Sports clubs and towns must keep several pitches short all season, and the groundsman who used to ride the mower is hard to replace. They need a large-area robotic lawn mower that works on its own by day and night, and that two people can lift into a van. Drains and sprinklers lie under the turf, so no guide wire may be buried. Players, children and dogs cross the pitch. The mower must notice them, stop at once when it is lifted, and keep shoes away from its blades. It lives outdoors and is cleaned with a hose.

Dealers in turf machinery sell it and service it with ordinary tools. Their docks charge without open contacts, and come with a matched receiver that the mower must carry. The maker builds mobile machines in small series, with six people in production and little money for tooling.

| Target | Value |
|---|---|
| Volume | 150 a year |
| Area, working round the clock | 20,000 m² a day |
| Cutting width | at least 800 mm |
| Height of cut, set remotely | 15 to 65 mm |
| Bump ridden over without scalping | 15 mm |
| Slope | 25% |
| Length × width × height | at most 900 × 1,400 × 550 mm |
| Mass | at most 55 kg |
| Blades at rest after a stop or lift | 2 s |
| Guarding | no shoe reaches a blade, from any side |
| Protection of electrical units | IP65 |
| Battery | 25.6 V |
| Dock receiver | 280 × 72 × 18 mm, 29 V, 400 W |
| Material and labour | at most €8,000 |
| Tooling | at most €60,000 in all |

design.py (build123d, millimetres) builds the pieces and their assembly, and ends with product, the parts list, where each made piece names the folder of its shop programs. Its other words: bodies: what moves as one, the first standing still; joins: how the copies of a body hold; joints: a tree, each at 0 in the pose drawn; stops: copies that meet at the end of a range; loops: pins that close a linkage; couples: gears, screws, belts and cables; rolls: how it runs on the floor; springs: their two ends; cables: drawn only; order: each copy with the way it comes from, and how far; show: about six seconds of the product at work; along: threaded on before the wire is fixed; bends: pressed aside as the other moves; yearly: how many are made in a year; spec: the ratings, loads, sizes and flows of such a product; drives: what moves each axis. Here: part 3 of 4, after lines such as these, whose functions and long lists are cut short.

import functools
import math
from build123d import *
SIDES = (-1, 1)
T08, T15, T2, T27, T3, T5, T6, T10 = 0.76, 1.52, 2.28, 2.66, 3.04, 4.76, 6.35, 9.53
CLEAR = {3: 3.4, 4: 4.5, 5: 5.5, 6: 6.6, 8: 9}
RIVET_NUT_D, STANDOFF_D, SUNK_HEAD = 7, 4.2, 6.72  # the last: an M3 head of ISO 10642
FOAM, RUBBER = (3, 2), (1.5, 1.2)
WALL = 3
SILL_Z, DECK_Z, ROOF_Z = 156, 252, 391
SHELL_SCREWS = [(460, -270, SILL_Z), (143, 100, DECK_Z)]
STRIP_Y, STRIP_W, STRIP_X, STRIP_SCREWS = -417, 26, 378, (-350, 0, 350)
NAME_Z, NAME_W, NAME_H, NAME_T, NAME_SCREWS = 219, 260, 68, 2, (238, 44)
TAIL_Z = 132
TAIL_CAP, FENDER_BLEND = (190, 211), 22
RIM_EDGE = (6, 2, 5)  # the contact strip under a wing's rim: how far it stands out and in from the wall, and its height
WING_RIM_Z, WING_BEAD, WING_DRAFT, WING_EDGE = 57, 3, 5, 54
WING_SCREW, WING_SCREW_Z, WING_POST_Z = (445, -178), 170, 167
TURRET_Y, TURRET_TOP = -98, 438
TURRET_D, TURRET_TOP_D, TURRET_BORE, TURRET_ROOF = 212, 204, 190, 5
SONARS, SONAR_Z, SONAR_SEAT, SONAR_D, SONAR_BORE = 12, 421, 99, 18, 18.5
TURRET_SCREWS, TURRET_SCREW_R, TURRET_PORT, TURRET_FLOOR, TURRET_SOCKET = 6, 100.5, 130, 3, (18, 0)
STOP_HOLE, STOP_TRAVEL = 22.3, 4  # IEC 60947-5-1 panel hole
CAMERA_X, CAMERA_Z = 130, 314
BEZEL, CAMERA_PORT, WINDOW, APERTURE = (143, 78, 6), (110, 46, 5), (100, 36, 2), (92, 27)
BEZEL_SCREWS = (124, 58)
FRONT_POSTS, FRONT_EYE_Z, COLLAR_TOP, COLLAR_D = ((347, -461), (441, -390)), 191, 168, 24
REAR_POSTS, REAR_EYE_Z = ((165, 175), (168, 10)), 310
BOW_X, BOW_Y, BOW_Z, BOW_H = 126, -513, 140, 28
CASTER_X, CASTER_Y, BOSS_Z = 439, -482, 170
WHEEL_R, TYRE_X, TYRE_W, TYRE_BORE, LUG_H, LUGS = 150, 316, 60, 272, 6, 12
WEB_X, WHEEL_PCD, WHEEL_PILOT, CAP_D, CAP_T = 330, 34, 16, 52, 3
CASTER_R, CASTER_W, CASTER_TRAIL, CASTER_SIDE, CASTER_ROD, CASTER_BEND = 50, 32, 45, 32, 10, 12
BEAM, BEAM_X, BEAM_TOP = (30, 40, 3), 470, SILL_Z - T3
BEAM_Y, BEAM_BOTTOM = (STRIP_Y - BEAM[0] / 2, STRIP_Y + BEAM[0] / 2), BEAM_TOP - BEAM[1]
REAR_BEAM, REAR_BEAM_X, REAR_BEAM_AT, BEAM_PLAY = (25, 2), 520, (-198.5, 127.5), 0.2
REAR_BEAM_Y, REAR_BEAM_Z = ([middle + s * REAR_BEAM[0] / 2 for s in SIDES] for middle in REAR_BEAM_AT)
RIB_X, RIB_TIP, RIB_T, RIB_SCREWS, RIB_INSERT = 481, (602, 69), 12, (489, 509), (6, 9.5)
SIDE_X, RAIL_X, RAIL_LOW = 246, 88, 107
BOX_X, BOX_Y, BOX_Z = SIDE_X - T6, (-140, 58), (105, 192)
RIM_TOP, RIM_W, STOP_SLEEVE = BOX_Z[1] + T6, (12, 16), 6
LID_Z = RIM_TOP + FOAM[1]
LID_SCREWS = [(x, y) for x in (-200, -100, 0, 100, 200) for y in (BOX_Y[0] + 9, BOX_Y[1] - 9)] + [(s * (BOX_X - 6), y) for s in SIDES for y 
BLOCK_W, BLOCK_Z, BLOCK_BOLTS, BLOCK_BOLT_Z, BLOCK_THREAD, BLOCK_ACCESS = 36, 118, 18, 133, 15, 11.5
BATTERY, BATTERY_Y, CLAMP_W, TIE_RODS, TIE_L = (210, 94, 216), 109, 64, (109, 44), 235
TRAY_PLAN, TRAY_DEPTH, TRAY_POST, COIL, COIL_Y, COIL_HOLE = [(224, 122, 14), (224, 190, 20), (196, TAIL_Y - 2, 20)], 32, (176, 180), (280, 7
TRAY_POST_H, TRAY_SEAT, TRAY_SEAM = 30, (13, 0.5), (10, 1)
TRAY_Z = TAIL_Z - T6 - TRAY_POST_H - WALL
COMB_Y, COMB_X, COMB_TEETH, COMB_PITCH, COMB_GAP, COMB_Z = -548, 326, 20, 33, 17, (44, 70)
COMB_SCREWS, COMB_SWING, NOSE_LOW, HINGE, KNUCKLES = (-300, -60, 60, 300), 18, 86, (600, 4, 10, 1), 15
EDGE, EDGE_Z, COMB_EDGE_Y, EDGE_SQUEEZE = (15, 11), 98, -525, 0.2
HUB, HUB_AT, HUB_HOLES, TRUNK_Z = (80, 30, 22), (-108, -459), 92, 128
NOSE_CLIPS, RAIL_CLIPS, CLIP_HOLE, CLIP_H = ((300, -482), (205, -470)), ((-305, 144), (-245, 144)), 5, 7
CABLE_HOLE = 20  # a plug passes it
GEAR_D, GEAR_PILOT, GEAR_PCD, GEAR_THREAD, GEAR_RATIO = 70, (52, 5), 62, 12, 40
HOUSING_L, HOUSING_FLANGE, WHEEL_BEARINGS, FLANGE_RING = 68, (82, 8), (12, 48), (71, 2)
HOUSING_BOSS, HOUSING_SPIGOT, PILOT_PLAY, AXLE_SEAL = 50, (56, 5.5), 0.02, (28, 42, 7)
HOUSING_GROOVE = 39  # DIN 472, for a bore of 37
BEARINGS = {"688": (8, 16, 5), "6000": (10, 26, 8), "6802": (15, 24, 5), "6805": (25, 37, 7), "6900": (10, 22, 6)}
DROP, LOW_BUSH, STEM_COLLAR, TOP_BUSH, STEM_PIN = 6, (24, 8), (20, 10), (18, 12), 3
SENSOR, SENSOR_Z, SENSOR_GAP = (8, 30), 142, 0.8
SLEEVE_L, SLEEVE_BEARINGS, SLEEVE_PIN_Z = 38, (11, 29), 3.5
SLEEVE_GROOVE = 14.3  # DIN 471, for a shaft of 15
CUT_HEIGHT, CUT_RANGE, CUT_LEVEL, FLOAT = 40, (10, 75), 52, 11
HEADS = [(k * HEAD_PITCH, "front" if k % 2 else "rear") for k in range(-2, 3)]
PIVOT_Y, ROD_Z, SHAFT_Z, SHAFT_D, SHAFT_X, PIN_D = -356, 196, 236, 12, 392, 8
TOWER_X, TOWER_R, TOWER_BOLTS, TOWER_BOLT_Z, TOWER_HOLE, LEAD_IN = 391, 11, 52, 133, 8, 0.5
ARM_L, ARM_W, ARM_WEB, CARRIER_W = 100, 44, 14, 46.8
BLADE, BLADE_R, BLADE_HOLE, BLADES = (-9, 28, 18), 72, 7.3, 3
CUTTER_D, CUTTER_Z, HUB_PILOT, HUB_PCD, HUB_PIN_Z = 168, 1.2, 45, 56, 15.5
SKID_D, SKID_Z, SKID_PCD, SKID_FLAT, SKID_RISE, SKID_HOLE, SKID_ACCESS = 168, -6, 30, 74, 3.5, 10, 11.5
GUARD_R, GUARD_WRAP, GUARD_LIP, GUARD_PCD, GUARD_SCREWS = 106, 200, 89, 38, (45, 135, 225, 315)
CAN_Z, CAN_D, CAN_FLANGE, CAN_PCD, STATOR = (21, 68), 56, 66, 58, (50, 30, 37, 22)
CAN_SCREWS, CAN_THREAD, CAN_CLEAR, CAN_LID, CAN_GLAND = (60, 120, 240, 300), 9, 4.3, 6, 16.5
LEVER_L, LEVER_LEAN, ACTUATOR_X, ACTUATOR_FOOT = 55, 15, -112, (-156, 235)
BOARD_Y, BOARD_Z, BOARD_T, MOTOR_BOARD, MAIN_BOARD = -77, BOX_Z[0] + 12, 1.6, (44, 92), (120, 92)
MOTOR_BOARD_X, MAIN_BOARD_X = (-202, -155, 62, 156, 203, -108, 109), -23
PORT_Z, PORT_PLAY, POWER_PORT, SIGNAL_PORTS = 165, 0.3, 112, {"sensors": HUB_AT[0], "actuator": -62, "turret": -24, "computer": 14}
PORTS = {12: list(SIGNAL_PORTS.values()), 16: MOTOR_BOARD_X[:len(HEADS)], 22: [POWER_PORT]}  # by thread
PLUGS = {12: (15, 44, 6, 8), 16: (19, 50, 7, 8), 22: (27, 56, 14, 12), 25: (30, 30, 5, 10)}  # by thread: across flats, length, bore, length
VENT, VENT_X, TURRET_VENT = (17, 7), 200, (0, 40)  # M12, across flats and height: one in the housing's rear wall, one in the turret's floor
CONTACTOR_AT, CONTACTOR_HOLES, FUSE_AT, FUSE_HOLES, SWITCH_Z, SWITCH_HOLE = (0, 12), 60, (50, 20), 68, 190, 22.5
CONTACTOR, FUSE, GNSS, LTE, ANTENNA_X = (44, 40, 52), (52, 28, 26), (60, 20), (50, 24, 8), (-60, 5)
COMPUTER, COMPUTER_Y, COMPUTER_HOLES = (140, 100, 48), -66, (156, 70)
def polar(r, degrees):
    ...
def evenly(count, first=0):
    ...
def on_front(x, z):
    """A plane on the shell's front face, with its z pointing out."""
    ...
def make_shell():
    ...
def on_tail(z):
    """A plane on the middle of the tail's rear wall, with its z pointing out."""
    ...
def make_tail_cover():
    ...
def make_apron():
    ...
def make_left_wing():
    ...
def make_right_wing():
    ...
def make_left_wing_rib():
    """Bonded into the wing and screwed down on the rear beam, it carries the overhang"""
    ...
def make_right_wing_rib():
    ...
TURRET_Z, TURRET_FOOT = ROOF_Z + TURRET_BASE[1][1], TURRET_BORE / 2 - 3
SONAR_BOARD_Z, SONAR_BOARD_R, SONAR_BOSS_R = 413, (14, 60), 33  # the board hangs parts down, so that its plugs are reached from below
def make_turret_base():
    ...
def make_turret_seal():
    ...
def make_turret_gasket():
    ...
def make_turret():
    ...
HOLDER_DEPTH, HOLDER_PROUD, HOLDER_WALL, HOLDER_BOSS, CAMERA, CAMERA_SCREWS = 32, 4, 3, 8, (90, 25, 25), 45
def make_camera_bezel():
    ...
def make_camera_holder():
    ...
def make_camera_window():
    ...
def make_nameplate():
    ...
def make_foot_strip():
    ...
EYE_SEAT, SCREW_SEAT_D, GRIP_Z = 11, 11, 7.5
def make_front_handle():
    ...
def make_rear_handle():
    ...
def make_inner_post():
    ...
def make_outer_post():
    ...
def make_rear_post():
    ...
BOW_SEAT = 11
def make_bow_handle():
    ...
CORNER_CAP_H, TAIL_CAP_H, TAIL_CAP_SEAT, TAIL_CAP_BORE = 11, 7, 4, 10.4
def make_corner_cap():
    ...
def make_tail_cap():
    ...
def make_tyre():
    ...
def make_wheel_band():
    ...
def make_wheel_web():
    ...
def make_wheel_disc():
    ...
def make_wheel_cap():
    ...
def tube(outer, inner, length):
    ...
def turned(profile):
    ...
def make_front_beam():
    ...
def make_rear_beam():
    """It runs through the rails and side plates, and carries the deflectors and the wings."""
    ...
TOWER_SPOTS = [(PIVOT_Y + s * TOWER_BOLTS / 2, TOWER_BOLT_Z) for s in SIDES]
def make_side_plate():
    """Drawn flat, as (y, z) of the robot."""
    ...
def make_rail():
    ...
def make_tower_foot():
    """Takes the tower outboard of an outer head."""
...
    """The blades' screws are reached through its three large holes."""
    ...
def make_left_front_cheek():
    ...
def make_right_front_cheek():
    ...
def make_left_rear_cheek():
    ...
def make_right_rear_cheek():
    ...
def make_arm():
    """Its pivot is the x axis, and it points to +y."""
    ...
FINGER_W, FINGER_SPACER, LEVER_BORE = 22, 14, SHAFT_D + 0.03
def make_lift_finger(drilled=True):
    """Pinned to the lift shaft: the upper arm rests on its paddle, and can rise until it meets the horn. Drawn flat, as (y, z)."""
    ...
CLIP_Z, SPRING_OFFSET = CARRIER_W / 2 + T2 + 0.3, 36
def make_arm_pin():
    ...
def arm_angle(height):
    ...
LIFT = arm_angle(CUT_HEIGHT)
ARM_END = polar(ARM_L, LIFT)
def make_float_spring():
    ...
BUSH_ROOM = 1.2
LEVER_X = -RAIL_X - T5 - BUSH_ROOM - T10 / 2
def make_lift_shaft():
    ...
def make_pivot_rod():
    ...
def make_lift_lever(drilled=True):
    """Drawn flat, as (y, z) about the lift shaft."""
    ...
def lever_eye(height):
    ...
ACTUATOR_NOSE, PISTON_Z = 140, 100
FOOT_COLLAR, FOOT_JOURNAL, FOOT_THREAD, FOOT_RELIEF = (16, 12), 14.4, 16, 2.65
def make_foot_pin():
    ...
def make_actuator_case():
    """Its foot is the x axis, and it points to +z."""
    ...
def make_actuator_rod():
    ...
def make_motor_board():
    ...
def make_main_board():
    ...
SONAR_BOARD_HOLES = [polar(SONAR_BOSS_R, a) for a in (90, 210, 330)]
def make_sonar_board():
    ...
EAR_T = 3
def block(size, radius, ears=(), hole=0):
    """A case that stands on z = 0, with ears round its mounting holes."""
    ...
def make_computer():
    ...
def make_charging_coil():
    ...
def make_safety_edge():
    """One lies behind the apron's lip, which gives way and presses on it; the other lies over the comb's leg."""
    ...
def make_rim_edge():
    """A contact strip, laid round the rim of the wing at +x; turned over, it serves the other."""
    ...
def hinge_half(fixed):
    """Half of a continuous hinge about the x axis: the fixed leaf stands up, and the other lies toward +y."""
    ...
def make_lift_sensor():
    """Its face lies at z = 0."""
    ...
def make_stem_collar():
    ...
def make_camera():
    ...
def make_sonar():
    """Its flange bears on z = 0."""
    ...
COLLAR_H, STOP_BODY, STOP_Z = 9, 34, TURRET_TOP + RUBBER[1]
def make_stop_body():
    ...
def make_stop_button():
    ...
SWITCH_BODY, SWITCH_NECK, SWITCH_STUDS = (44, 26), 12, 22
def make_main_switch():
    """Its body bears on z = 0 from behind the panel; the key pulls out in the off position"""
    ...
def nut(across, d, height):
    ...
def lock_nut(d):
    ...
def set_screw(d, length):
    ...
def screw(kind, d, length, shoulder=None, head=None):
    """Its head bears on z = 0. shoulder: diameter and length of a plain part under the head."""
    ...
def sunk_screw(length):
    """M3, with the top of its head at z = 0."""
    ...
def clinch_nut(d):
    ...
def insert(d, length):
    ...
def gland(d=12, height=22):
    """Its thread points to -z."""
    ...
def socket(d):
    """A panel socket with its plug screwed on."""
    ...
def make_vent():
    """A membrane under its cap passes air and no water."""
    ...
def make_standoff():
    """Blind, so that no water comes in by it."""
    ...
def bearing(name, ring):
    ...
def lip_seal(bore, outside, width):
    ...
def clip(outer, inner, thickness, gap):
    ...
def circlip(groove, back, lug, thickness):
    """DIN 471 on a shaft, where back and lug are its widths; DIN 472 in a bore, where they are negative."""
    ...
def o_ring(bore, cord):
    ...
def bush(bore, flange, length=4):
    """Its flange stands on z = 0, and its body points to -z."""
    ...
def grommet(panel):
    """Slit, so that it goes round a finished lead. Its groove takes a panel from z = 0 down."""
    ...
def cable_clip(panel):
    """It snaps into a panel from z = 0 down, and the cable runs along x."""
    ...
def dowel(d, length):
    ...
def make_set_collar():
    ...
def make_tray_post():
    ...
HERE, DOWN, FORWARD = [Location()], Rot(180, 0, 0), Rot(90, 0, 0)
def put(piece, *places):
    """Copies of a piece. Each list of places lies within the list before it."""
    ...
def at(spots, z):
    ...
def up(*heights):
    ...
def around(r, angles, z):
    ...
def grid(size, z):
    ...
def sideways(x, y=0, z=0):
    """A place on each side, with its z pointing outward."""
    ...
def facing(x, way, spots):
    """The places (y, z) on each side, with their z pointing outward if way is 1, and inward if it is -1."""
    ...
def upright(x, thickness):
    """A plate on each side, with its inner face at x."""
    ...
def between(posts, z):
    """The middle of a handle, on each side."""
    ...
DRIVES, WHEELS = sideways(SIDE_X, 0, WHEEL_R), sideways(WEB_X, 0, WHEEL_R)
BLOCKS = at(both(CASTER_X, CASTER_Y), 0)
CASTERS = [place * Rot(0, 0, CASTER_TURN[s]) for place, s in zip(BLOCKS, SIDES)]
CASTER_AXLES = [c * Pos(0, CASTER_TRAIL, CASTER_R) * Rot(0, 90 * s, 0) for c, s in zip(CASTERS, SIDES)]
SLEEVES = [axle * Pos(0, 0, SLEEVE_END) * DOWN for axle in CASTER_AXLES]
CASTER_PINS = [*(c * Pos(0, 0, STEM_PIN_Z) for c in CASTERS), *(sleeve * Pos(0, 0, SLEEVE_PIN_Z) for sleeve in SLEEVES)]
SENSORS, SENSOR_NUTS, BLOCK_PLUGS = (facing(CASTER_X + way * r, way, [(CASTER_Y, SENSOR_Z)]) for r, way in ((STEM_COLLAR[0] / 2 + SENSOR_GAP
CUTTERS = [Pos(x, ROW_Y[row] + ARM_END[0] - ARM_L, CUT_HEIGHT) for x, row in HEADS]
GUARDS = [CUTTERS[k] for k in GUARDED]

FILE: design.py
LIFT_SHAFT = Pos(0, PIVOT_Y, SHAFT_Z) * Rot(LIFT, 0, 0)
ARMS = [Pos(x, PIVOT_Y, z) * Rot(LIFT, 0, 0) for x, _ in HEADS for z in (ROD_Z, SHAFT_Z)]
INBOARD = [-1 if x > 0 else 1 for x, _ in HEADS]
PINS = [arm * Pos(0, ARM_L) * Rot(0, 90 * INBOARD[k // 2], 0) for k, arm in enumerate(ARMS)]
SPRING_TILT = math.degrees(math.atan2(-ARM_END[0], ARM_END[1] + ROD_Z - SHAFT_Z))
SPRINGS = [Pos(x + s * SPRING_OFFSET, PIVOT_Y, SHAFT_Z) * Rot(SPRING_TILT, 0, 0) * Pos(0, 0, SHAFT_D / 2) for (x, _), s in zip(HEADS, INBOARD)]
EYE = lever_eye(CUT_HEIGHT)
ACTUATOR = Pos(ACTUATOR_X, *ACTUATOR_FOOT) * Rot(math.degrees(math.atan2(ACTUATOR_FOOT[0] - EYE[0], EYE[1] - ACTUATOR_FOOT[1])), 0, 0)
ACTUATOR_PIVOT = sideways(RAIL_X + T5, *ACTUATOR_FOOT)[0]
TOWERS = [(RAIL_X - T5, -1, T5), (SIDE_X + T5, 1, T6), (TOWER_X - T5, -1, T5)]  # the free face, the way it looks, and the plate behind the tower
TOWER_SCREWS = [place for x, way, _ in TOWERS for place in facing(x, way, TOWER_SPOTS)]
TOWER_NUTS = [place for x, way, t in TOWERS for place in facing(x - way * (T5 + t), -way, TOWER_SPOTS)]
SHAFT_BUSHES = [place for x, way, _ in (*TOWERS[:2], (TOWER_X, 1, T5)) for place in facing(x, way, [(PIVOT_Y, SHAFT_Z)])]
COLLARS = [*facing(RAIL_X - T5, -1, [(PIVOT_Y, ROD_Z)]), *(LIFT_SHAFT * place for place in facing(RAIL_X - T5 - BUSH_ROOM, -1, [(0, 0)]))]
MOTOR_BOARDS, MAIN = [Pos(x, BOARD_Y, BOARD_Z) for x in MOTOR_BOARD_X], Pos(MAIN_BOARD_X, BOARD_Y, BOARD_Z)
TURRET, EYEPIECE, NAME = Pos(0, TURRET_Y), on_front(CAMERA_X, CAMERA_Z).location, on_front(0, NAME_Z).location
IN_WALL = {d: [Pos(x, BOX_Y[0], PORT_Z) * FORWARD for x in places] for d, places in PORTS.items()}
IN_TURRET, IN_TAIL, SONAR_BOARD = TURRET * Pos(*TURRET_SOCKET, ROOF_Z) * DOWN, on_tail(SWITCH_Z).location, TURRET * Pos(0, 0, SONAR_BOARD_Z + BOARD_T) * Rot(0, 180, 0)
VENTS = [Pos(VENT_X, BOX_Y[1], PORT_Z) * Rot(-90, 0, 0), TURRET * Pos(*TURRET_VENT, ROOF_Z) * DOWN]
SONAR_SEATS = [TURRET * place * Rot(0, 90, 0) for place in around(SONAR_SEAT, evenly(SONARS), SONAR_Z)]
REAR_SPOTS, CLAMP_TOP = [*both(*REAR_POSTS[0]), *both(*REAR_POSTS[1])], CLAMP_Z + T2
UNDER_SILL, UNDER_BRACKET, RIB_SPOTS = BEAM_TOP, DECK_Z - WALL - T3, [(s * x, REAR_BEAM_AT[0]) for s in SIDES for x in RIB_SCREWS]
COMB_HINGE = Pos(0, COMB_Y + T2 + HINGE[1] / 2, LEG_Z + HINGE[1] / 2)
GROMMETS = [Pos(HUB_AT[0], y, TRUNK_Z) * Rot(-90 * s, 0, 0) for y, s in zip(BEAM_Y, SIDES)]

if __name__ == "__main__":
    sill_nuts = {d: at(both(*spot), UNDER_SILL) for spot, d in SILL_NUTS.items()}
    assembly = Compound(children=[
        *put(make_housing_trough()),  # Housing trough
        *put(make_side_plate(), upright(BOX_X, T6)),  # Side plate
        *put(make_housing_rim(), up(BOX_Z[1])),  # Housing rim
        *put(make_rail(), upright(RAIL_X, T5)),  # Rail
        *put(make_tower_foot(), upright(TOWER_X, T5)),  # Tower foot
        *put(make_front_beam()),  # Front beam
        *put(make_rear_beam()),  # Rear beam
        *put(make_tail_plate(), up(TAIL_Z - T6)),  # Tail plate
        *put(make_left_sill()),  # Left sill
        *put(make_right_sill()),  # Right sill
        *put(clinch_nut(6), TOWER_NUTS),  # Tower nut
        *put(tube(RIVET_NUT_D, 5, 12), [*(Pos(x, STRIP_Y, BEAM_TOP) * DOWN for x in STRIP_SCREWS), *(Pos(x, STRIP_Y, BEAM_BOTTOM) for x in COMB_SCREWS)]),  # Rivet nut
        *put(grommet(BEAM[2]), GROMMETS),  # Grommet
        *put(grommet(T6), Pos(*COIL_HOLE, TAIL_Z)),  # Tail grommet
        *put(cable_clip(T5), facing(RAIL_X + T5, 1, RAIL_CLIPS)[:len(RAIL_CLIPS)], Rot(0, 0, 90)),  # Rail clip
        *put(make_standoff(), at(STANDOFFS, BOX_Z[0])),  # Standoff
        *put(clinch_nut(4), [*sill_nuts[4], *at(both(*SHELL_SCREWS[1]), UNDER_BRACKET)], DOWN),  # Clinch nut M4
        *put(clinch_nut(5), sill_nuts[5], DOWN),  # Clinch nut M5
        *put(clinch_nut(6), [*sill_nuts[6], *at(REAR_SPOTS, UNDER_BRACKET), *at(both(BOW_X, BOW_Y), UNDER_NOSE)], DOWN),  # Clinch nut M6

        *put(make_gear_case(), DRIVES),  # Gear case
        *put(make_gear_output(), DRIVES),  # Gear output
        *put(make_drive_stator(), DRIVES),  # Drive stator
        *put(make_drive_rotor(), DRIVES),  # Drive rotor
        *put(make_drive_brake(), DRIVES),  # Drive brake
        *put(make_drive_encoder(), DRIVES),  # Drive encoder
        *put(make_axle_housing(), DRIVES),  # Axle housing
        *put(o_ring(*FLANGE_RING), DRIVES, up(RING_GROOVE[2] / 2)),  # Flange O-ring
        *put(tube(9, 5.2, 1), DRIVES, around(GEAR_PCD / 2, evenly(4, 45), HOUSING_FLANGE[1])),  # Drive washer
        *put(screw("ISO4762", 5, 25), DRIVES, around(GEAR_PCD / 2, evenly(4, 45), HOUSING_FLANGE[1] + 1)),  # Drive screw
        *put(bearing("6805", "outer"), DRIVES, up(*WHEEL_BEARINGS)),  # Wheel bearing outer
        *put(bearing("6805", "inner"), DRIVES, up(*WHEEL_BEARINGS)),  # Wheel bearing inner
        *put(make_outer_spacer(), DRIVES, up(WHEEL_BEARINGS[1] - WHEEL_SPAN)),  # Outer spacer
        *put(make_inner_spacer(), DRIVES, up(WHEEL_BEARINGS[1] - WHEEL_SPAN)),  # Inner spacer
        *put(circlip(HOUSING_GROOVE, -3.6, -5.4, 1.5), DRIVES, up(WHEEL_BEARINGS[1] + BEARINGS["6805"][2])),  # Housing circlip
        *put(lip_seal(*AXLE_SEAL), DRIVES, up(HOUSING_L - AXLE_SEAL[2])),  # Axle seal
        *put(make_axle(), DRIVES),  # Axle
        *put(circlip(23.9, 3, 4.4, 1.2), DRIVES, up(WHEEL_BEARINGS[0] - 1.2)),  # Axle circlip
        *put(make_wheel_web(), WHEELS),  # Wheel web
        *put(make_wheel_band(), WHEELS, up(TYRE_X - WEB_X)),  # Wheel band
        *put(make_tyre(), WHEELS, up(TYRE_X - WEB_X)),  # Tyre
        *put(make_wheel_disc(), WHEELS, up(T5)),  # Wheel disc
        *put(make_wheel_cap(), WHEELS, up(T5 + T15)),  # Wheel cap
        *put(tube(10, 5.3, 1), WHEELS, around(WHEEL_PCD / 2, evenly(4), T5 + T15 + T3)),  # Wheel washer
        *put(screw("ISO7380", 5, 20), WHEELS, around(WHEEL_PCD / 2, evenly(4), T5 + T15 + T3 + 1)),  # Wheel screw

        *put(make_caster_block(), BLOCKS),  # Caster block

        *put(screw("ISO4762", 6, 16), [Pos(s * CASTER_X + t * BLOCK_BOLTS / 2, BEAM_Y[0] + BEAM[2], BLOCK_BOLT_Z) * Rot(-90, 0, 0) for s in SIDES for t in SIDES]),  # Block screw
        *put(make_caster_sleeve(), SLEEVES),  # Caster sleeve
        *put(bearing("6802", "outer"), SLEEVES, up(*SLEEVE_BEARINGS)),  # Caster bearing outer
        *put(bearing("6802", "inner"), SLEEVES, up(*SLEEVE_BEARINGS)),  # Caster bearing inner
        *put(circlip(SLEEVE_GROOVE, 2.2, 3.6, 1), SLEEVES, up(SLEEVE_BEARINGS[1] + BEARINGS["6802"][2])),  # Sleeve circlip
        *put(circlip(25.2, -2.6, -4.4, 1.2), BLOCKS, up(BLOCK_CLIP - 1.2)),  # Block circlip
        *put(make_caster_bush(), BLOCKS, up(BLOCK_CLIP)),  # Caster bush
        *put(bush(CASTER_ROD, *TOP_BUSH), BLOCKS, up(BLOCK_SEAT), DOWN),  # Stem bush
        *put(make_stem_collar(), CASTERS, up(STEM_COLLAR_Z)),  # Stem collar
        *put(dowel(STEM_PIN, 20), CASTER_PINS, Pos(0, 10) * FORWARD),  # Caster pin
        *put(make_lift_sensor(), SENSORS),  # Lift sensor
        *put(nut(13, SENSOR[0], 4), SENSOR_NUTS),  # Sensor nut
        *put(set_screw(SENSOR[0], 6), BLOCK_PLUGS),  # Block plug
        *put(make_right_caster_rod(), CASTERS[0]),  # Right caster rod
        *put(make_left_caster_rod(), CASTERS[1]),  # Left caster rod
        *put(make_caster_wheel(), CASTER_AXLES),  # Caster wheel

        *put(make_motor_can(), CUTTERS),  # Motor can
        *put(lip_seal(10, 19, 5), CUTTERS, up(SEAL_Z)),  # Spindle seal
        *put(bearing("6000", "outer"), CUTTERS, up(LOW_BEARING_Z)),  # Spindle bearing outer
        *put(bearing("6000", "inner"), CUTTERS, up(LOW_BEARING_Z)),  # Spindle bearing inner
        *put(tube(*STATOR[:2], STATOR[3]), CUTTERS, up(STATOR[2])),  # Cutter stator
        *put(tube(STATOR[1] - 1, ROTOR_BORE, STATOR[3] - 8), CUTTERS, up(ROTOR_Z)),  # Cutter rotor
        *put(make_spindle(), CUTTERS),  # Spindle
        *put(bearing("688", "outer"), CUTTERS, up(TOP_BEARING_Z)),  # Small bearing outer
        *put(bearing("688", "inner"), CUTTERS, up(TOP_BEARING_Z)),  # Small bearing inner
        *put(tube(15.8, 13.2, END_FLOAT + 0.2), CUTTERS, up(TOP_BEARING_Z + BEARINGS["688"][2])),  # Preload washer
        *put(make_can_lid(), CUTTERS),  # Can lid
        *put(o_ring(47, 1.5), CUTTERS, up(TOP_BEARING_Z + 3)),  # Can O-ring
        *put(gland(), CUTTERS, Pos(0, CAN_GLAND, LID_TOP)),  # Can gland
        *put(make_left_rear_cheek(), CUTTERS[::2]),  # Left rear cheek
        *put(make_right_rear_cheek(), CUTTERS[::2]),  # Right rear cheek
        *put(make_left_front_cheek(), CUTTERS[1::2]),  # Left front cheek
        *put(make_right_front_cheek(), CUTTERS[1::2]),  # Right front cheek
        *put(screw("ISO7380", 4, 16), CUTTERS, around(CAN_PCD / 2, CAN_SCREWS, LID_TOP + T2)),  # Can screw
        *put(make_guard_hood(), GUARDS, up(HOOD_Z)),  # Guard hood
        *put(make_guard_band(), GUARDS),  # Guard band
        *put(make_toe_guard(), GUARDS, up(SKID_Z)),  # Toe guard
        *put(sunk_screw(8), GUARDS, around(GUARD_PCD / 2, GUARD_SCREWS, HOOD_Z), DOWN),  # Guard screw
        *put(make_disc_hub(), CUTTERS),  # Disc hub
        *put(dowel(3, 22), CUTTERS, Pos(0, 11, HUB_PIN_Z) * FORWARD),  # Hub pin
        *put(make_cutting_disc(), CUTTERS, up(CUTTER_Z)),  # Cutting disc
        *put(clinch_nut(4), CUTTERS, around(BLADE_R, evenly(BLADES), HUB_Z)),  # Blade nut
        *put(screw("ISO7380", 4, 10), CUTTERS, around(HUB_PCD / 2, evenly(BLADES, 60), CUTTER_Z), DOWN),  # Disc screw
        *put(make_blade(), CUTTERS, around(BLADE_R, evenly(BLADES), 0)),  # Blade
        *put(screw("ISO7380", 4, 7, (7, CUTTER_Z), (11, 2.2, 2.5)), CUTTERS, around(BLADE_R, evenly(BLADES), 0), DOWN),  # Blade screw
        *put(make_skid_hub(), CUTTERS),  # Skid hub
        *put(bearing("6900", "outer"), CUTTERS, up(*SKID_BEARINGS)),  # Skid bearing outer
        *put(bearing("6900", "inner"), CUTTERS, up(*SKID_BEARINGS)),  # Skid bearing inner
        *put(tube(13, 10.1, SHIM), CUTTERS, up(HUB_FLOOR - SHIM)),  # Skid shim
        *put(tube(12, 4.3, 1), CUTTERS, up(SKID_BEARINGS[0] - 1)),  # Skid washer
        *put(screw("ISO7380", 4, 8), CUTTERS, up(SKID_BEARINGS[0] - 1), DOWN),  # Spindle screw
        *put(make_skid_plate(), CUTTERS),  # Skid plate
        *put(sunk_screw(8), CUTTERS, around(SKID_PCD / 2, evenly(3), SKID_Z - T27), DOWN),  # Skid screw

        *put(make_arm(), ARMS),  # Arm
        *put(bush(SHAFT_D, 20), ARMS, sideways(ARM_W / 2)),  # Pivot bush
        *put(bush(PIN_D, 15), ARMS, sideways(ARM_W / 2, ARM_L)),  # Pin bush
        *put(make_arm_pin(), PINS),  # Arm pin
        *put(clip(12, 6, 0.7, 5), PINS, up(-CLIP_Z - 0.75, CLIP_Z + 0.05)),  # Pin clip
        *put(make_float_spring(), SPRINGS),  # Float spring
        *put(make_lift_shaft(), LIFT_SHAFT),  # Lift shaft
        *put(make_pivot_rod(), Pos(0, PIVOT_Y, ROD_Z)),  # Pivot rod
        *put(make_tower(), [place for x, way, _ in TOWERS for place in upright(min(x, x - way * T5), T5)]),  # Tower
        *put(bush(SHAFT_D, 20), SHAFT_BUSHES),  # Shaft bush
        *put(tube(12, 6.4, 1.6), TOWER_SCREWS),  # Tower washer
        *put(screw("ISO7380", 6, 20), TOWER_SCREWS, up(1.6)),  # Tower screw
        *put(make_lift_finger(), ARMS[1::2], Plane.YZ.location),  # Lift finger
        *put(tube(16, SHAFT_D + 0.2, FINGER_SPACER), ARMS[1::2], sideways(T10 / 2)),  # Finger spacer
        *put(make_lift_lever(), LIFT_SHAFT * Plane.YZ.offset(LEVER_X).location),  # Lift lever
        *put(dowel(4, 20), LIFT_SHAFT, [Pos(x, 10) * FORWARD for x in (*(x for x, _ in HEADS), LEVER_X)]),  # Shaft pin
        *put(make_set_collar(), COLLARS),  # Set collar
        *put(set_screw(6, 6), COLLARS, Pos(0, -SHAFT_D / 2 - 6, 6) * FORWARD),  # Set screw
        *put(make_actuator_case(), ACTUATOR),  # Actuator case
        *put(make_actuator_rod(), ACTUATOR),  # Actuator rod
        *put(screw("ISO4762", 6, 27, (PIN_D - 0.03, 16), (13, 5.5, 4)), sideways(16 + T10 / 2 - LEVER_X, *EYE)[0]),  # Eye screw
        *put(make_foot_pin(), ACTUATOR_PIVOT),  # Foot pin
        *put(clip(12, 6, 0.7, 5), ACTUATOR_PIVOT, up(FOOT_COLLAR[1] + FOOT_JOURNAL + 0.05)),  # Foot clip
        *put(lock_nut(8), ACTUATOR_PIVOT, up(-T5), DOWN),  # Foot nut

        *put(make_motor_board(), MOTOR_BOARDS),  # Motor board
        *put(make_main_board(), MAIN),  # Main board
        *put(screw("ISO7380", 3, 6), [*at(STANDOFFS[:-2], BOARD_Z + BOARD_T), *at(STANDOFFS[-2:], BOARD_Z + EAR_T)]),  # Board screw
        *put(block(CONTACTOR, 4, both(CONTACTOR_HOLES / 2, 0), CLEAR[3]), Pos(*CONTACTOR_AT, BOARD_Z)),  # Contactor
        *put(make_main_switch(), IN_TAIL, up(-WALL)),  # Main switch
        *put(tube(29, 22, RUBBER[0]), [IN_TAIL, TURRET * Pos(0, 0, STOP_Z) * DOWN, *IN_WALL[22]]),  # Switch washer
        *put(nut(27, 22, 6), [IN_TAIL * Pos(0, 0, RUBBER[1]), TURRET * Pos(0, 0, TURRET_TOP - TURRET_ROOF) * DOWN, IN_WALL[22][0] * Pos(0, 0, -T3) * DOWN]),  # Panel nut
        *put(socket(22), IN_WALL[22], up(RUBBER[1])),  # Power socket
        *put(socket(16), IN_WALL[16], up(RUBBER[1])),  # Motor socket
        *put(tube(22, 16, RUBBER[0]), IN_WALL[16]),  # Motor socket washer
        *put(nut(19, 16, 3), IN_WALL[16], up(-T3), DOWN),  # Motor socket nut
        *put(socket(12), [*IN_WALL[12], IN_TURRET], up(RUBBER[1])),  # Socket
        *put(make_vent(), VENTS, up(RUBBER[1])),  # Vent
        *put(tube(17, 12, RUBBER[0]), [*IN_WALL[12], IN_TURRET, *VENTS]),  # Gland washer
        *put(nut(15, 12, 2.8), [*(place * Pos(0, 0, -T3) for place in IN_WALL[12]), *(place * Pos(0, 0, -wall) for place, wall in zip((IN_TURRET, *VENTS), (TURRET_FLOOR, T3, TURRET_FLOOR)))], DOWN),  # Gland nut
        *put(make_lid_gasket(), up(RIM_TOP)),  # Lid gasket
        *put(tube(STOP_SLEEVE, 4.3, FOAM[1]), at(LID_SCREWS, RIM_TOP)),  # Stop sleeve
        *put(make_housing_lid(), up(LID_Z)),  # Housing lid
        *put(tube(9, 4.3, 0.8), at(LID_SCREWS, LID_Z + T3)),  # Lid washer
        *put(screw("ISO7380", 4, 12), at(LID_SCREWS, LID_Z + T3 + 0.8)),  # Lid screw
        *put(turned([(0, 0), (2, 0), (2, 11.5), (1.55, 12), (0, 12)]), at(LID_STUDS, LID_Z)),  # Lid stud
        *put(lock_nut(4), at(LID_STUDS, LID_Z + T3 + EAR_T)),  # Stud nut
        *put(block(FUSE, 4, both(FUSE_HOLES / 2, 0), CLEAR[4]), Pos(*FUSE_AT, LID_Z + T3)),  # Fuse
        *put(make_computer(), Pos(0, COMPUTER_Y, LID_Z + T3)),  # Computer
        *put(block(BATTERY, 6), Pos(0, BATTERY_Y, TAIL_Z)),  # Battery
        *put(make_battery_pad(), Pos(0, BATTERY_Y, TAIL_Z + BATTERY[2])),  # Battery pad
        *put(make_battery_clamp()),  # Battery clamp
        *put(turned([(0, -TIE_L), (2.5, -TIE_L), (2.5, 0), (0, 0)]), at(TIE_HOLES, CLAMP_TOP + 7.5)),  # Tie rod
        *put(lock_nut(5), at(TIE_HOLES, CLAMP_TOP)),  # Tie nut
        *put(make_left_bracket()),  # Left bracket
        *put(make_right_bracket()),  # Right bracket
        *put(screw("ISO7380", 5, 10), at(BRACKET_HOLES, TAIL_Z + T3)),  # Tail screw
        *put(turned([(0, 0), (GNSS[0] / 2, 0), (GNSS[0] / 2, GNSS[1], 9), (0, GNSS[1])]), Pos(ANTENNA_X[0], BATTERY_Y, CLAMP_TOP)),  # Satellite antenna
        *put(block(LTE, 3), Pos(ANTENNA_X[1], BATTERY_Y, CLAMP_TOP)),  # Radio antenna
        *put(make_coil_tray(), Pos(0, 0, TRAY_Z + TRAY_DEPTH) * Rot(0, 180, 0)),  # Coil tray
        *put(make_charging_coil(), Pos(0, COIL_Y, TRAY_Z + WALL)),  # Charging coil
        *put(make_tray_post(), at(both(*TRAY_POST), TRAY_Z + WALL)),  # Tray post
        *put(screw("ISO7380", 5, 12), [*at(both(*TRAY_POST), TRAY_Z + TRAY_SEAT[1]), *(Pos(x, STRIP_Y, UNDER_NOSE) for x in COMB_SCREWS)], DOWN),  # Underside screw

        *put(make_nose_plate()),  # Nose plate
        *put(hinge_half(fixed=True), COMB_HINGE),  # Hinge leaf
        *put(hinge_half(fixed=False), COMB_HINGE),  # Hinge flap
        *put(make_guard_comb()),  # Guard comb
        *put(make_safety_edge(), [Pos(0, COMB_Y, EDGE_Z), Pos(0, COMB_EDGE_Y, UNDER_NOSE) * FORWARD]),  # Safety edge
        *put(block(HUB, 4, both(HUB_HOLES / 2, 0), CLEAR[4]), Pos(*HUB_AT, BEAM_BOTTOM)),  # Sensor box
        *put(clinch_nut(4), at(HUB_SCREWS, UNDER_NOSE), DOWN),  # Sensor box nut
        *put(screw("ISO7380", 4, 8), at(HUB_SCREWS, BEAM_BOTTOM + EAR_T)),  # Sensor box screw
        *put(cable_clip(T2), at(NOSE_CLIP_SPOTS, BEAM_BOTTOM)),  # Nose clip
        *put(make_post_collar(), at(both(*FRONT_POSTS[0]), BEAM_BOTTOM)),  # Post collar
        *put(screw("ISO7380", 6, 12), at(both(*FRONT_POSTS[0]), UNDER_NOSE), DOWN),  # Collar screw
        *put(tube(12, 6.4, BOW_Z - WALL - BEAM_BOTTOM), at(both(BOW_X, BOW_Y), BEAM_BOTTOM)),  # Bow spacer
        *put(make_apron(), up(BEAM_TOP + WALL - SILL_Z)),  # Apron
        *put(make_tail_cover()),  # Tail cover
        *put(make_tail_cap(), at(both(*TAIL_CAP), TAIL_Z + WALL)),  # Tail cap
        *put(screw("ISO7380", 5, 12), at(both(*TAIL_CAP), TAIL_Z + WALL + TAIL_CAP_SEAT)),  # Tail cap screw
        *put(make_shell()),  # Shell
        *put(screw("ISO7380", 4, 12), [Pos(x, y, z + WALL) for spot in SHELL_SCREWS for x, y, z in both(*spot)]),  # Shell screw
        *put(make_foot_strip(), up(SILL_Z + WALL)),  # Foot strip
        *put(screw("ISO7380", 5, 20), [*(Pos(x, STRIP_Y, SILL_Z + WALL + T2) for x in STRIP_SCREWS), *at(both(CASTER_X, CASTER_Y), BOSS_Z + CORNER_CAP_H)]),  # Cover screw
        *put(tube(12, 6.4, WING_POST_Z - WALL - SILL_Z), at(both(*FRONT_POSTS[1]), SILL_Z)),  # Post spacer
        *put(tube(10, 5.3, WING_SCREW_Z - WALL - SILL_Z), at(both(*WING_SCREW), SILL_Z)),  # Wing spacer
        *put(make_left_wing()),  # Left wing
        *put(make_right_wing()),  # Right wing
        *put(make_left_wing_rib()),  # Left wing rib
        *put(make_right_wing_rib()),  # Right wing rib
        *put(insert(5, RIB_INSERT[1]), at(RIB_SPOTS, REAR_BEAM_Z[1]), DOWN),  # Rib insert
        *put(screw("ISO7380", 5, 35), at(RIB_SPOTS, REAR_BEAM_Z[0]), DOWN),  # Rib screw
        *put(make_rim_edge(), up(WING_RIM_Z - RIM_EDGE[2] / 2), [Rot(0, 180, 0), *HERE]),  # Rim edge
        *put(tube(10, 5.3, 1), at(both(*WING_SCREW), WING_SCREW_Z)),  # Wing washer
        *put(screw("ISO7380", 5, 25), at(both(*WING_SCREW), WING_SCREW_Z + 1)),  # Wing screw
        *put(make_corner_cap(), at(both(CASTER_X, CASTER_Y), BOSS_Z)),  # Corner cap
        *put(make_inner_post(), at(both(*FRONT_POSTS[0]), COLLAR_TOP)),  # Inner post
        *put(make_outer_post(), at(both(*FRONT_POSTS[1]), WING_POST_Z)),  # Outer post
        *put(make_rear_post(), at(REAR_SPOTS, DECK_Z)),  # Rear post
        *put(make_front_handle(), between(FRONT_POSTS, FRONT_EYE_Z)),  # Front handle
        *put(make_rear_handle(), between(REAR_POSTS, REAR_EYE_Z)),  # Rear handle
        *put(make_bow_handle(), Pos(0, BOW_Y, BOW_Z)),  # Bow handle
        *put(screw("ISO4762", 6, 45), at(both(*FRONT_POSTS[0]), FRONT_EYE_Z + EYE_SEAT)),  # Inner handle screw
        *put(screw("ISO4762", 6, 55), at(both(*FRONT_POSTS[1]), FRONT_EYE_Z + EYE_SEAT)),  # Outer handle screw
        *put(screw("ISO4762", 6, 80), at(REAR_SPOTS, REAR_EYE_Z + EYE_SEAT)),  # Rear handle screw
        *put(screw("ISO4762", 6, 45), at(both(BOW_X, BOW_Y), BOW_Z + BOW_SEAT)),  # Bow screw

        *put(make_nameplate(), NAME),  # Nameplate
        *put(screw("ISO7380", 3, 10), NAME, grid(NAME_SCREWS, NAME_T)),  # Nameplate screw
        *put(lock_nut(3), NAME, grid(NAME_SCREWS, -WALL), DOWN),  # Nameplate nut
        *put(make_camera_bezel(), EYEPIECE),  # Camera bezel
        *put(make_camera_holder(), EYEPIECE),  # Camera holder
        *put(make_camera_window(), EYEPIECE, up(-WINDOW[2])),  # Camera window
        *put(make_camera(), EYEPIECE, up(HOLDER_WALL - HOLDER_DEPTH)),  # Camera
        *put(tube(6.4, 3.2, 1), EYEPIECE, at(both(CAMERA_SCREWS / 2, 0), -HOLDER_DEPTH), DOWN),  # Camera washer
        *put(screw("ISO7380", 3, 8), EYEPIECE, at(both(CAMERA_SCREWS / 2, 0), -HOLDER_DEPTH - 1), DOWN),  # Camera screw
        *put(gland(25, PLUGS[25][1]), EYEPIECE, up(-HOLDER_DEPTH - HOLDER_BOSS), DOWN),  # Camera gland
        *put(insert(3, 4), EYEPIECE, grid(BEZEL_SCREWS, 0), DOWN),  # Bezel insert
        *put(screw("ISO7380", 3, 10), EYEPIECE, grid(BEZEL_SCREWS, -WALL - HOLDER_WALL), DOWN),  # Bezel screw
        *put(screw("TAPPING", 2.9, 9.5), TURRET, at(SONAR_BOARD_HOLES, SONAR_BOARD_Z), DOWN),  # Tapping screw
        *put(make_turret_gasket(), TURRET, up(ROOF_Z)),  # Turret gasket
        *put(make_turret_seal(), TURRET, up(TURRET_Z - FOAM[1])),  # Turret seal
        *put(make_turret_base(), TURRET, up(ROOF_Z)),  # Turret base
        *put(make_turret(), TURRET, up(TURRET_Z)),  # Turret
        *put(screw("TAPPING", 3.5, 25), TURRET, around(TURRET_SCREW_R, evenly(TURRET_SCREWS, 15), ROOF_Z - WALL), DOWN),  # Turret screw
        *put(make_sonar(), SONAR_SEATS),  # Sonar
        *put(make_sonar_board(), SONAR_BOARD),  # Sonar board
        *put(make_stop_body(), TURRET, up(STOP_Z)),  # Stop switch
        *put(make_stop_button(), TURRET, up(STOP_Z)),  # Stop button
    ])


# ---------------------------------------------------------------- pieces

AL_SHEET, AL_BAR, SS_SHEET, SS_BAR, POM = "aluminium 5052-H32", "aluminium 6061-T6", "stainless steel 304", "stainless steel 303", "acetal (POM)"
BLACK, WHITE, FRAME_GREY = "#17181a plastic", "#f1f1ec plastic", "#3a3d40 paint"
MADE = [
    (AL_SHEET, FRAME_GREY, "Housing trough, Side plate, Housing rim, Rail, Tower foot, Tail plate, Left sill, Right sill"),
    ("aluminium 6063-T6", FRAME_GREY, "Front beam, Rear beam"),
    (AL_SHEET, "aluminium", "Housing lid, Arm, Cutting disc, Lift lever, Lift finger, Tower, Skid plate"),
    (SS_SHEET, "stainless steel", "Left bracket, Right bracket, Battery clamp"),
    (SS_SHEET, "#17181a paint", "Nose plate, Guard comb"),
    (AL_SHEET, "aluminium", "Left front cheek, Right front cheek, Left rear cheek, Right rear cheek"),
    (AL_SHEET, "#17181a paint", "Wheel web, Wheel band, Wheel disc, Wheel cap, Guard hood, Guard band, Toe guard"),
    (AL_SHEET, "#44474c paint", "Foot strip"),
    (AL_BAR, "aluminium", "Axle housing, Outer spacer, Inner spacer, Caster block, Motor can, Can lid, Disc hub, Skid hub, Post collar"),
    (SS_BAR, "stainless steel", "Axle, Caster sleeve, Spindle, Arm pin, Foot pin"),
    (SS_SHEET, "stainless steel", "Left caster rod, Right caster rod, Lift shaft, Pivot rod, Float spring"),
    ("stainless steel 420", "stainless steel", "Blade"),
    ("ASA", WHITE, "Shell, Nameplate"),
    ("ASA", BLACK, "Tail cover, Apron, Left wing, Right wing, Coil tray, Turret base, Left wing rib, Right wing rib"),
    ("ASA", "#17181a paint", "Turret"),
    ("bakelite", BLACK, "Front handle, Rear handle, Bow handle"),
    ("PA12", BLACK, "Camera bezel"),
    ("PA12", WHITE, "Camera holder"),
    (POM, BLACK, "Inner post, Outer post, Rear post, Corner cap, Tail cap, Caster wheel, Caster bush"),
    ("acrylic", "clear", "Camera window"),
    ("rubber EPDM", "black rubber", "Tyre, Battery pad"),
    ("foam", "black rubber", "Lid gasket, Turret gasket, Turret seal"),  # closed-cell EPDM sponge
    ("FR4", "green plastic", "Motor board, Main board, Sonar board"),
]
# Every machine screw and tie rod has a locking patch, every screw is A2 stainless, and every ball bearing is of the sealed type 2RS: the standard names don't say so
STANDARD = {
    "CLINCH M4": "Clinch nut M4, Blade nut, Sensor box nut", "CLINCH M5": "Clinch nut M5", "CLINCH M6": "Clinch nut M6, Tower nut", "STUD M4x12": "Lid stud", "INSERT M3x4": "Bezel insert", "INSERT M5x9.5": "Rib insert",
    "ISO4762 M5x25": "Drive screw", "ISO4762 M6x16": "Block screw", "ISO4762 M6x45": "Bow screw, Inner handle screw",
    "ISO4762 M6x55": "Outer handle screw", "ISO4762 M6x80": "Rear handle screw", "ISO10642 M3x8": "Skid screw, Guard screw",
    "ISO7380 M3x6": "Board screw", "ISO7380 M3x8": "Camera screw", "ISO7380 M3x10": "Nameplate screw, Bezel screw", "ISO7380 M4x8": "Spindle screw, Sensor box screw", "ISO7380 M4x10": "Disc screw",
    "ISO7380 M5x35": "Rib screw", "ISO7380 M6x20": "Tower screw",
    "ISO7380 M4x12": "Shell screw, Lid screw", "ISO7380 M4x16": "Can screw", "ISO7380 M5x10": "Tail screw", "ISO7380 M5x12": "Underside screw, Tail cap screw", "ISO7380 M5x20": "Wheel screw, Cover screw",
    "ISO7380 M5x25": "Wing screw", "ISO7380 M6x12": "Collar screw", "ISO4026 M6x6": "Set screw", "TAPPING 2.9x9.5": "Tapping screw", "TAPPING 3.5x25": "Turret screw", f"ROD M5x{TIE_L}": "Tie rod",
    "ISO7089 M5": "Wheel washer, Wing washer", "ISO7089 M6": "Tower washer", "ISO4035 M8x1": "Sensor nut", "NYLON M4": "Lid washer",
    "ISO10511 M3": "Nameplate nut", "ISO10511 M4": "Stud nut", "ISO7040 M5": "Tie nut", "ISO7040 M8": "Foot nut",
    "DIN6799 6": "Pin clip, Foot clip", "ORING 71x2": "Flange O-ring", "ORING 47x1.5": "Can O-ring", "GLAND M12": "Can gland",
    "BEARING 6805": "Wheel bearing outer, Wheel bearing inner", "BEARING 6802": "Caster bearing outer, Caster bearing inner",
    "BEARING 6000": "Spindle bearing outer, Spindle bearing inner", "BEARING 688": "Small bearing outer, Small bearing inner", "BEARING 6900": "Skid bearing outer, Skid bearing inner",
}


def thread(male, d, pitch, start, end):
    return {"male": male, "d": d, "pitch": pitch, "from": list(start), "to": list(end)}


def axial(male, d, pitch, z0, z1, x=0, y=0):
    return thread(male, d, pitch, (x, y, z0), (x, y, z1))


def bought(what, material, grams=None, finish=None, *threads, **words):
    return {"bought": what, "material": material, "finish": finish or material, **({"grams": grams} if grams else {}), **({"threads": list(threads)} if threads else {}), **words}


GEARMOTOR = "brushless motor 24 V 150 W with 40:1 planetary gearbox, spring brake and encoder"
CUTTER_MOTOR, LIFT_MOTOR = "frameless brushless motor 24 V 50 W with Hall sensors, 50 x 22", "linear actuator 24 V 500 N IP65, self-locking, with limit switches and potentiometer"
STOP, COMB_PIVOT = "emergency stop button 22 mm IP65, two NC contacts", "continuous hinge 20 x 1 x 600, for welding"
UNITS = {
    "Gear case": bought(GEARMOTOR, "steel", 850, "steel", *(axial(False, 5, 0.8, GEAR_FACE, GEAR_FACE - GEAR_THREAD, *polar(GEAR_PCD / 2, a)) for a in evenly(4, 45))),
    "Gear output": bought(GEARMOTOR, "steel", 300),
    "Drive stator": bought(GEARMOTOR, "steel", 650, "black paint"),
    "Drive rotor": bought(GEARMOTOR, "steel", 250),
    "Drive brake": bought(GEARMOTOR, "steel", 280),
    "Drive encoder": bought(GEARMOTOR, "PBT-GF30", 25, BLACK),
    "Cutter stator": bought(CUTTER_MOTOR, "steel", 140, "copper"),
    "Cutter rotor": bought(CUTTER_MOTOR, "steel", 50),
    "Actuator case": bought(LIFT_MOTOR, "aluminium", 380),
    "Actuator rod": bought(LIFT_MOTOR, "aluminium", 70),
    "Stop switch": bought(STOP, "PA6", 35, "#f2c200 plastic", axial(True, 22, 1.5, 0, -14)),
    "Stop button": bought(STOP, "PA6", 8, "#c8201e plastic"),
    "Main switch": bought("battery main switch 32 V 100 A IP67 with removable key, 22 mm", "PA6", 110, BLACK, axial(True, 22, 1.5, 0, SWITCH_NECK)),
    "Panel nut": bought("panel nut M22 x 1.5", "PA6", None, BLACK, axial(False, 22, 1.5, 0, 6)),
    "Contactor": bought("sealed contactor 24 V 100 A", "PA6", 190, BLACK),
    "Fuse": bought("sealed fuse holder IP67 with 70 A MIDI fuse", "PA6", 45, BLACK),
    "Battery": bought("LiFePO4 battery 25.6 V 36 Ah IP65 with 100 A protection board, thermistor and fused charging socket", "ABS", 7600, "#2a4d8f plastic"),
    "Computer": bought("sealed navigation and vision computer 24 V 20 W with RTK receiver and LTE modem", "aluminium", 850, "blackened steel"),
    "Camera": bought("stereo depth camera 5 V 2 W, 90 x 25 x 25", "aluminium", 75, BLACK, *(axial(False, 3, 0.5, 0, 5, s * CAMERA_SCREWS / 2) for s in SIDES)),
    "Sonar": bought("sealed ultrasonic sensor 5 V 0.1 W, 18 mm", "PBT-GF30", 10, "#2b2d31 plastic"),
    "Satellite antenna": bought("multiband satellite antenna, adhesive base", "ASA", 90, BLACK),
    "Radio antenna": bought("LTE and Bluetooth antenna, adhesive base", "ASA", 20, BLACK),
    "Charging coil": bought("potted inductive charging receiver 29 V 400 W", "PBT-GF30", 900, BLACK),
    "Safety edge": bought("safety contact edge 15 x 11 with 8k2 end resistor, adhesive back", "rubber EPDM", 110, "black rubber"),
    "Rim edge": bought("safety contact strip 8 x 5 with 8k2 end resistor, adhesive back", "rubber EPDM", 30, "black rubber"),
    "Lift sensor": bought("inductive proximity switch M8 x 1, 2 mm, 24 V NPN, IP67", "stainless steel", 12, None, axial(True, SENSOR[0], 1, 0, SENSOR[1] - 3)),
    "Block plug": bought("screw plug DIN 906 M8 x 1", "stainless steel", None, None, axial(True, SENSOR[0], 1, 0, -6)),

    "Sensor box": bought("passive sensor box IP67, six keyed M8 sockets and one M12", "PBT-GF30", 75, BLACK),
    "Hinge leaf": bought(COMB_PIVOT, "stainless steel"),
    "Hinge flap": bought(COMB_PIVOT, "stainless steel"),
    "Axle seal": bought("radial shaft seal DIN 3760 28 x 42 x 7", "rubber NBR", None, "black rubber"),
    "Spindle seal": bought("radial shaft seal DIN 3760 10 x 19 x 5", "rubber NBR", None, "black rubber"),
    "Axle circlip": bought("circlip DIN 471 25 x 1.2", "spring steel", None, "blackened steel", flexible=True),
    "Sleeve circlip": bought("circlip DIN 471 15 x 1", "spring steel", None, "stainless steel", flexible=True),
    "Housing circlip": bought("circlip DIN 472 37 x 1.5", "spring steel", None, "blackened steel", flexible=True),
    "Block circlip": bought("circlip DIN 472 24 x 1.2", "spring steel", None, "stainless steel", flexible=True),
    "Pivot bush": bought("flanged polymer bush 12 x 14 x 4", POM, None, "#d8c98a plastic"),
    "Shaft bush": bought("flanged polymer bush 12 x 14 x 4", POM, None, "#d8c98a plastic"),
    "Stem bush": bought("flanged polymer bush 10 x 12 x 12", POM, None, "#d8c98a plastic"),
    "Stem collar": bought("collar DIN 705 B10, for a cross pin", "stainless steel"),
    "Preload washer": bought("wave spring washer for bearings of 16, 0.2 thick and 1.8 high when free", "spring steel", 0.1, "blackened steel", flexible=True),
    "Skid shim": bought("shim ring 10 x 13 x 0.5", "stainless steel"),
    "Skid washer": bought("large washer ISO 7093 M4", "stainless steel"),
    "Pin bush": bought("flanged polymer bush 8 x 10 x 4", POM, None, "#d8c98a plastic"),
    "Set collar": bought("set collar DIN 705 A12", "stainless steel", None, None, thread(False, 6, 1, (0, -11, 6), (0, -SHAFT_D / 2, 6))),
    **{name: bought(f"sealed panel socket M{d} x 1.5 with keyed plug, {poles}", "PA6", grams, BLACK, axial(True, d, 1.5, 0, -PLUGS[d][3]))
       for name, d, poles, grams in (("Socket", 12, "8 poles 2 A", 25), ("Motor socket", 16, "3 poles 16 A and 5 poles 2 A", 35), ("Power socket", 22, "2 poles 80 A", 70))},
    "Vent": bought("screw-in membrane vent M12 x 1.5, IP67", "PA6", 3, BLACK, axial(True, 12, 1.5, 0, -PLUGS[12][3])),
    "Motor socket nut": bought("lock nut for cable glands M16 x 1.5, 19 x 3", "brass", None, None, axial(False, 16, 1.5, 0, 3)),
    "Motor socket washer": bought("sealing washer 16 x 22 x 1.5", "rubber EPDM", None, "black rubber"),
    "Gland nut": bought("lock nut for cable glands M12 x 1.5, 15 x 2.8", "brass", None, None, axial(False, 12, 1.5, 0, 2.8)),
    "Standoff": bought("blind self-clinching standoff M3 x 12", "stainless steel", None, None, axial(False, 3, 0.5, BOARD_Z - BOX_Z[0], BOARD_Z - BOX_Z[0] - 5)),
    "Drive washer": bought("bonded sealing washer M5, 9 x 1", "stainless steel"),
    "Camera washer": bought("bonded sealing washer M3, 6.4 x 1", "stainless steel"),
    "Camera gland": bought("cable gland M25 x 1.5 IP65 with flat seal and split insert for a lead of 4 to 5", "PA6", 20, BLACK, axial(True, 25, 1.5, 0, -PLUGS[25][3])),
    "Gland washer": bought("sealing washer 12 x 17 x 1.5", "rubber EPDM", None, "black rubber"),
    "Switch washer": bought("sealing washer 22 x 29 x 1.5", "rubber EPDM", None, "black rubber"),
    "Hub pin": bought("coiled spring pin ISO 8750 3 x 22", "stainless steel"),
    "Caster pin": bought("coiled spring pin ISO 8750 3 x 20", "stainless steel"),
    "Shaft pin": bought("coiled spring pin ISO 8750 4 x 20", "stainless steel"),
    **{name: bought(f"slit grommet for a hole of {CABLE_HOLE} in a panel of {panel}", "rubber EPDM", None, "black rubber") for name, panel in (("Grommet", 3), ("Tail grommet", 6.4))},
    **{name: bought(f"push-in cable clip for a hole of {CLIP_HOLE} in a panel of {panel}", "PA6", None, BLACK, flexible=True) for name, panel in (("Rail clip", 4.8), ("Nose clip", 2.3))},
    "Rivet nut": bought("flush rivet nut M5", "stainless steel", None, None, axial(False, 5, 0.8, 0, 12)),
    "Blade screw": bought("mower blade shoulder screw M4 x 7", "stainless steel", None, None, axial(True, 4, 0.7, -CUTTER_Z, -7)),
    "Eye screw": bought("shoulder screw ISO 7379 8 x 16", "stainless steel", None, None, axial(True, 6, 1, -16, -27)),
    "Tray post": bought("hexagon spacer M5 x 30, male and female", "stainless steel", None, None, axial(False, 5, 0.8, 0, 12), axial(True, 5, 0.8, TRAY_POST_H, TRAY_POST_H + 6)),
    **{name: bought(f"spacer sleeve {size}", "aluminium") for name, size in (("Finger spacer", "12 x 16 x 14"), ("Stop sleeve", "4 x 6 x 2"), ("Bow spacer", "6 x 12 x 24"), ("Post spacer", "6 x 12 x 8"), ("Wing spacer", "5 x 10 x 11"))},
}
PIECES = {
    **{name: {"folder": name.lower().replace(" ", "_"), "material": material, "finish": finish} for material, finish, names in MADE for name in names.split(", ")},
    **{name: {"bought": size, **({"finish": "stainless steel"} if size.startswith("ISO") else {})} for size, names in STANDARD.items() for name in names.split(", ")},
    **UNITS,
}
for name in ("Clinch nut M4", "Clinch nut M6", "Sensor box nut"):  # of the hardened type, which clinches into the stainless nose plate and brackets
    PIECES[name].update(material="stainless steel 420", finish="stainless steel")
PIECES["Tail plate"]["threads"] = [axial(False, 5, 0.8, 0, T6, *hole) for hole in TAIL_THREADS]
PIECES["Caster block"]["threads"] = [thread(False, SENSOR[0], 1, (s * BLOCK_W / 2, 0, SENSOR_Z), (s * BLOCK_BORE / 2, 0, SENSOR_Z)) for s in SIDES]
PIECES["Foot pin"]["threads"] = [axial(True, PIN_D, 1.25, -FOOT_RELIEF, -FOOT_THREAD)]
PIECES["Camera holder"]["threads"] = [axial(False, 25, 1.5, -HOLDER_DEPTH - HOLDER_BOSS, HOLDER_WALL - HOLDER_DEPTH)]


# ---------------------------------------------------------------- bodies, joins and joints

HANDS, HEAD_COUNT = ("right", "left"), len(HEADS)
X, Y, Z = [1, 0, 0], [0, 1, 0], [0, 0, 1]


def one(name, k=0):
    return f"{name}-{k + 1}"


def some(name, first, count):
    return [one(name, first + k) for k in range(count)]


def each(k, *names):
    """The k-th copy of each name, or the k-th set of a (name, count)."""
    return [copy for n in names for copy in (some(n[0], k * n[1], n[1]) if isinstance(n, tuple) else [one(n, k)])]


def spot(place, *point):
    return [round(v, 3) for v in (place * Pos(*point)).position]


def way(place, *direction):
    return [round(v, 5) for v in (place * Pos(*direction)).position - place.position]


def hinge(name, on, moves, place, axis=Z, **words):
    return {"name": name, "type": "hinge", "on": on, "moves": moves, "at": spot(place), "axis": axis, **words}


def join(kind, base, *copies):
    return [[copy, base, kind] for copy in copies]


def cheeks(k):
    return [one(f"{hand.title()} {HEADS[k][1]} cheek", k // 2) for hand in HANDS]


LIFT_RANGE = [round(arm_angle(h) - LIFT, 2) for h in CUT_RANGE]
RESTING = {f"float {k + 1}": 0 for k in range(HEAD_COUNT)}
SILLS, BRACKETS, WINGS, RIBS, RODS = ([f"{hand.title()} {part}-1" for hand in HANDS] for part in ("sill", "bracket", "wing", "wing rib", "caster rod"))
TOWER_PLATES = ("Rail", "Side plate", "Tower foot")
bodies = {
    "frame": [],
    "lift": ["Lift shaft-1", "Lift lever-1", "Eye screw-1", *some("Set collar", 2, 2), *some("Set screw", 2, 2), *some("Lift finger", 0, HEAD_COUNT), *some("Finger spacer", 0, 2 * HEAD_COUNT), *some("Shaft pin", 0, HEAD_COUNT + 1)],
    "actuator case": ["Actuator case-1"], "actuator rod": ["Actuator rod-1"], "stop button": ["Stop button-1"], "comb": ["Guard comb-1", "Hinge flap-1"],
}
joints = [
    hinge("cutting height", "frame", "lift", LIFT_SHAFT, X, range=LIFT_RANGE, after=RESTING),
    hinge("actuator swing", "frame", "actuator case", ACTUATOR, X),
    {"name": "actuator stroke", "type": "slide", "on": "actuator case", "moves": "actuator rod", "at": spot(ACTUATOR, 0, 0, ACTUATOR_NOSE), "axis": way(ACTUATOR, *Z)},
    {"name": "stop", "type": "slide", "on": "frame", "moves": "stop button", "at": spot(TURRET, 0, 0, STOP_Z), "axis": [0, 0, -1], "range": [0, STOP_TRAVEL], "holds_by": ["Stop button-1", "Stop switch-1"]},
    hinge("comb", "frame", "comb", COMB_HINGE, X, range=[0, COMB_SWING], holds_by=["Safety edge-2", "Guard comb-1"]),
]
loops = [{"between": ["actuator rod", "lift"], "at": [ACTUATOR_X, *EYE], "axis": X}]
stops = [{"joint": "stop", "at": end, "between": ["Stop button-1", "Stop switch-1"]} for end in (0, STOP_TRAVEL)]
stops += [{"joint": "comb", "at": end, "between": ["Guard comb-1", other]} for end, other in ((0, "Nose plate-1"), (COMB_SWING, "Safety edge-2"))]
drives = [{"joint": "cutting height", "by": ["Actuator case-1", "Actuator rod-1"], "rated": 24, "peak": 24, "speed": 5, "brake": True}]  # 500 N on the lever; no brake, but a screw that locks itself
couples, springs = [], []
joins = [
    *join("weld", "Housing trough-1", *some("Side plate", 0, 2), *some("Rail", 0, 2), "Housing rim-1", "Tail plate-1"),
    *join("weld", "Front beam-1", *some("Side plate", 0, 2), *some("Rail", 0, 2), *some("Tower foot", 0, 2), *SILLS),
    *join("weld", "Rear beam-1", *some("Side plate", 0, 2), *some("Rail", 0, 2), *SILLS),
    *join("weld", "Nose plate-1", "Hinge leaf-1"), *join("weld", "Guard comb-1", "Hinge flap-1"),
    *join("press", "Housing trough-1", *some("Standoff", 0, len(STANDOFFS))),
    *join("crimp", "Front beam-1", *some("Rivet nut", 0, len(STRIP_SCREWS) + len(COMB_SCREWS))),
    *join("snap", "Front beam-1", *some("Grommet", 0, 2)), *join("snap", "Tail plate-1", "Tail grommet-1"),
    *join("snap", "Rail-1", *some("Rail clip", 0, len(RAIL_CLIPS))), *join("snap", "Nose plate-1", *some("Nose clip", 0, len(NOSE_CLIP_SPOTS))),
    *join("press", "Camera bezel-1", *some("Bezel insert", 0, 4)),
    *join("press", "Housing lid-1", *some("Lid stud", 0, len(LID_STUDS))),
    *join("press", "Nose plate-1", *some("Clinch nut M6", 6, 2), *some("Sensor box nut", 0, 2)),
    *join("press", "Lift shaft-1", *some("Shaft pin", 0, HEAD_COUNT + 1)),
    *join("glue", "Battery clamp-1", "Satellite antenna-1", "Radio antenna-1", "Battery pad-1"),
    *join("glue", "Coil tray-1", "Charging coil-1"),
    *join("glue", "Nose plate-1", *some("Safety edge", 0, 2)),
    *join("glue", "Camera holder-1", "Camera window-1"),
    *join("glue", "Turret-1", *some("Sonar", 0, SONARS)),
]
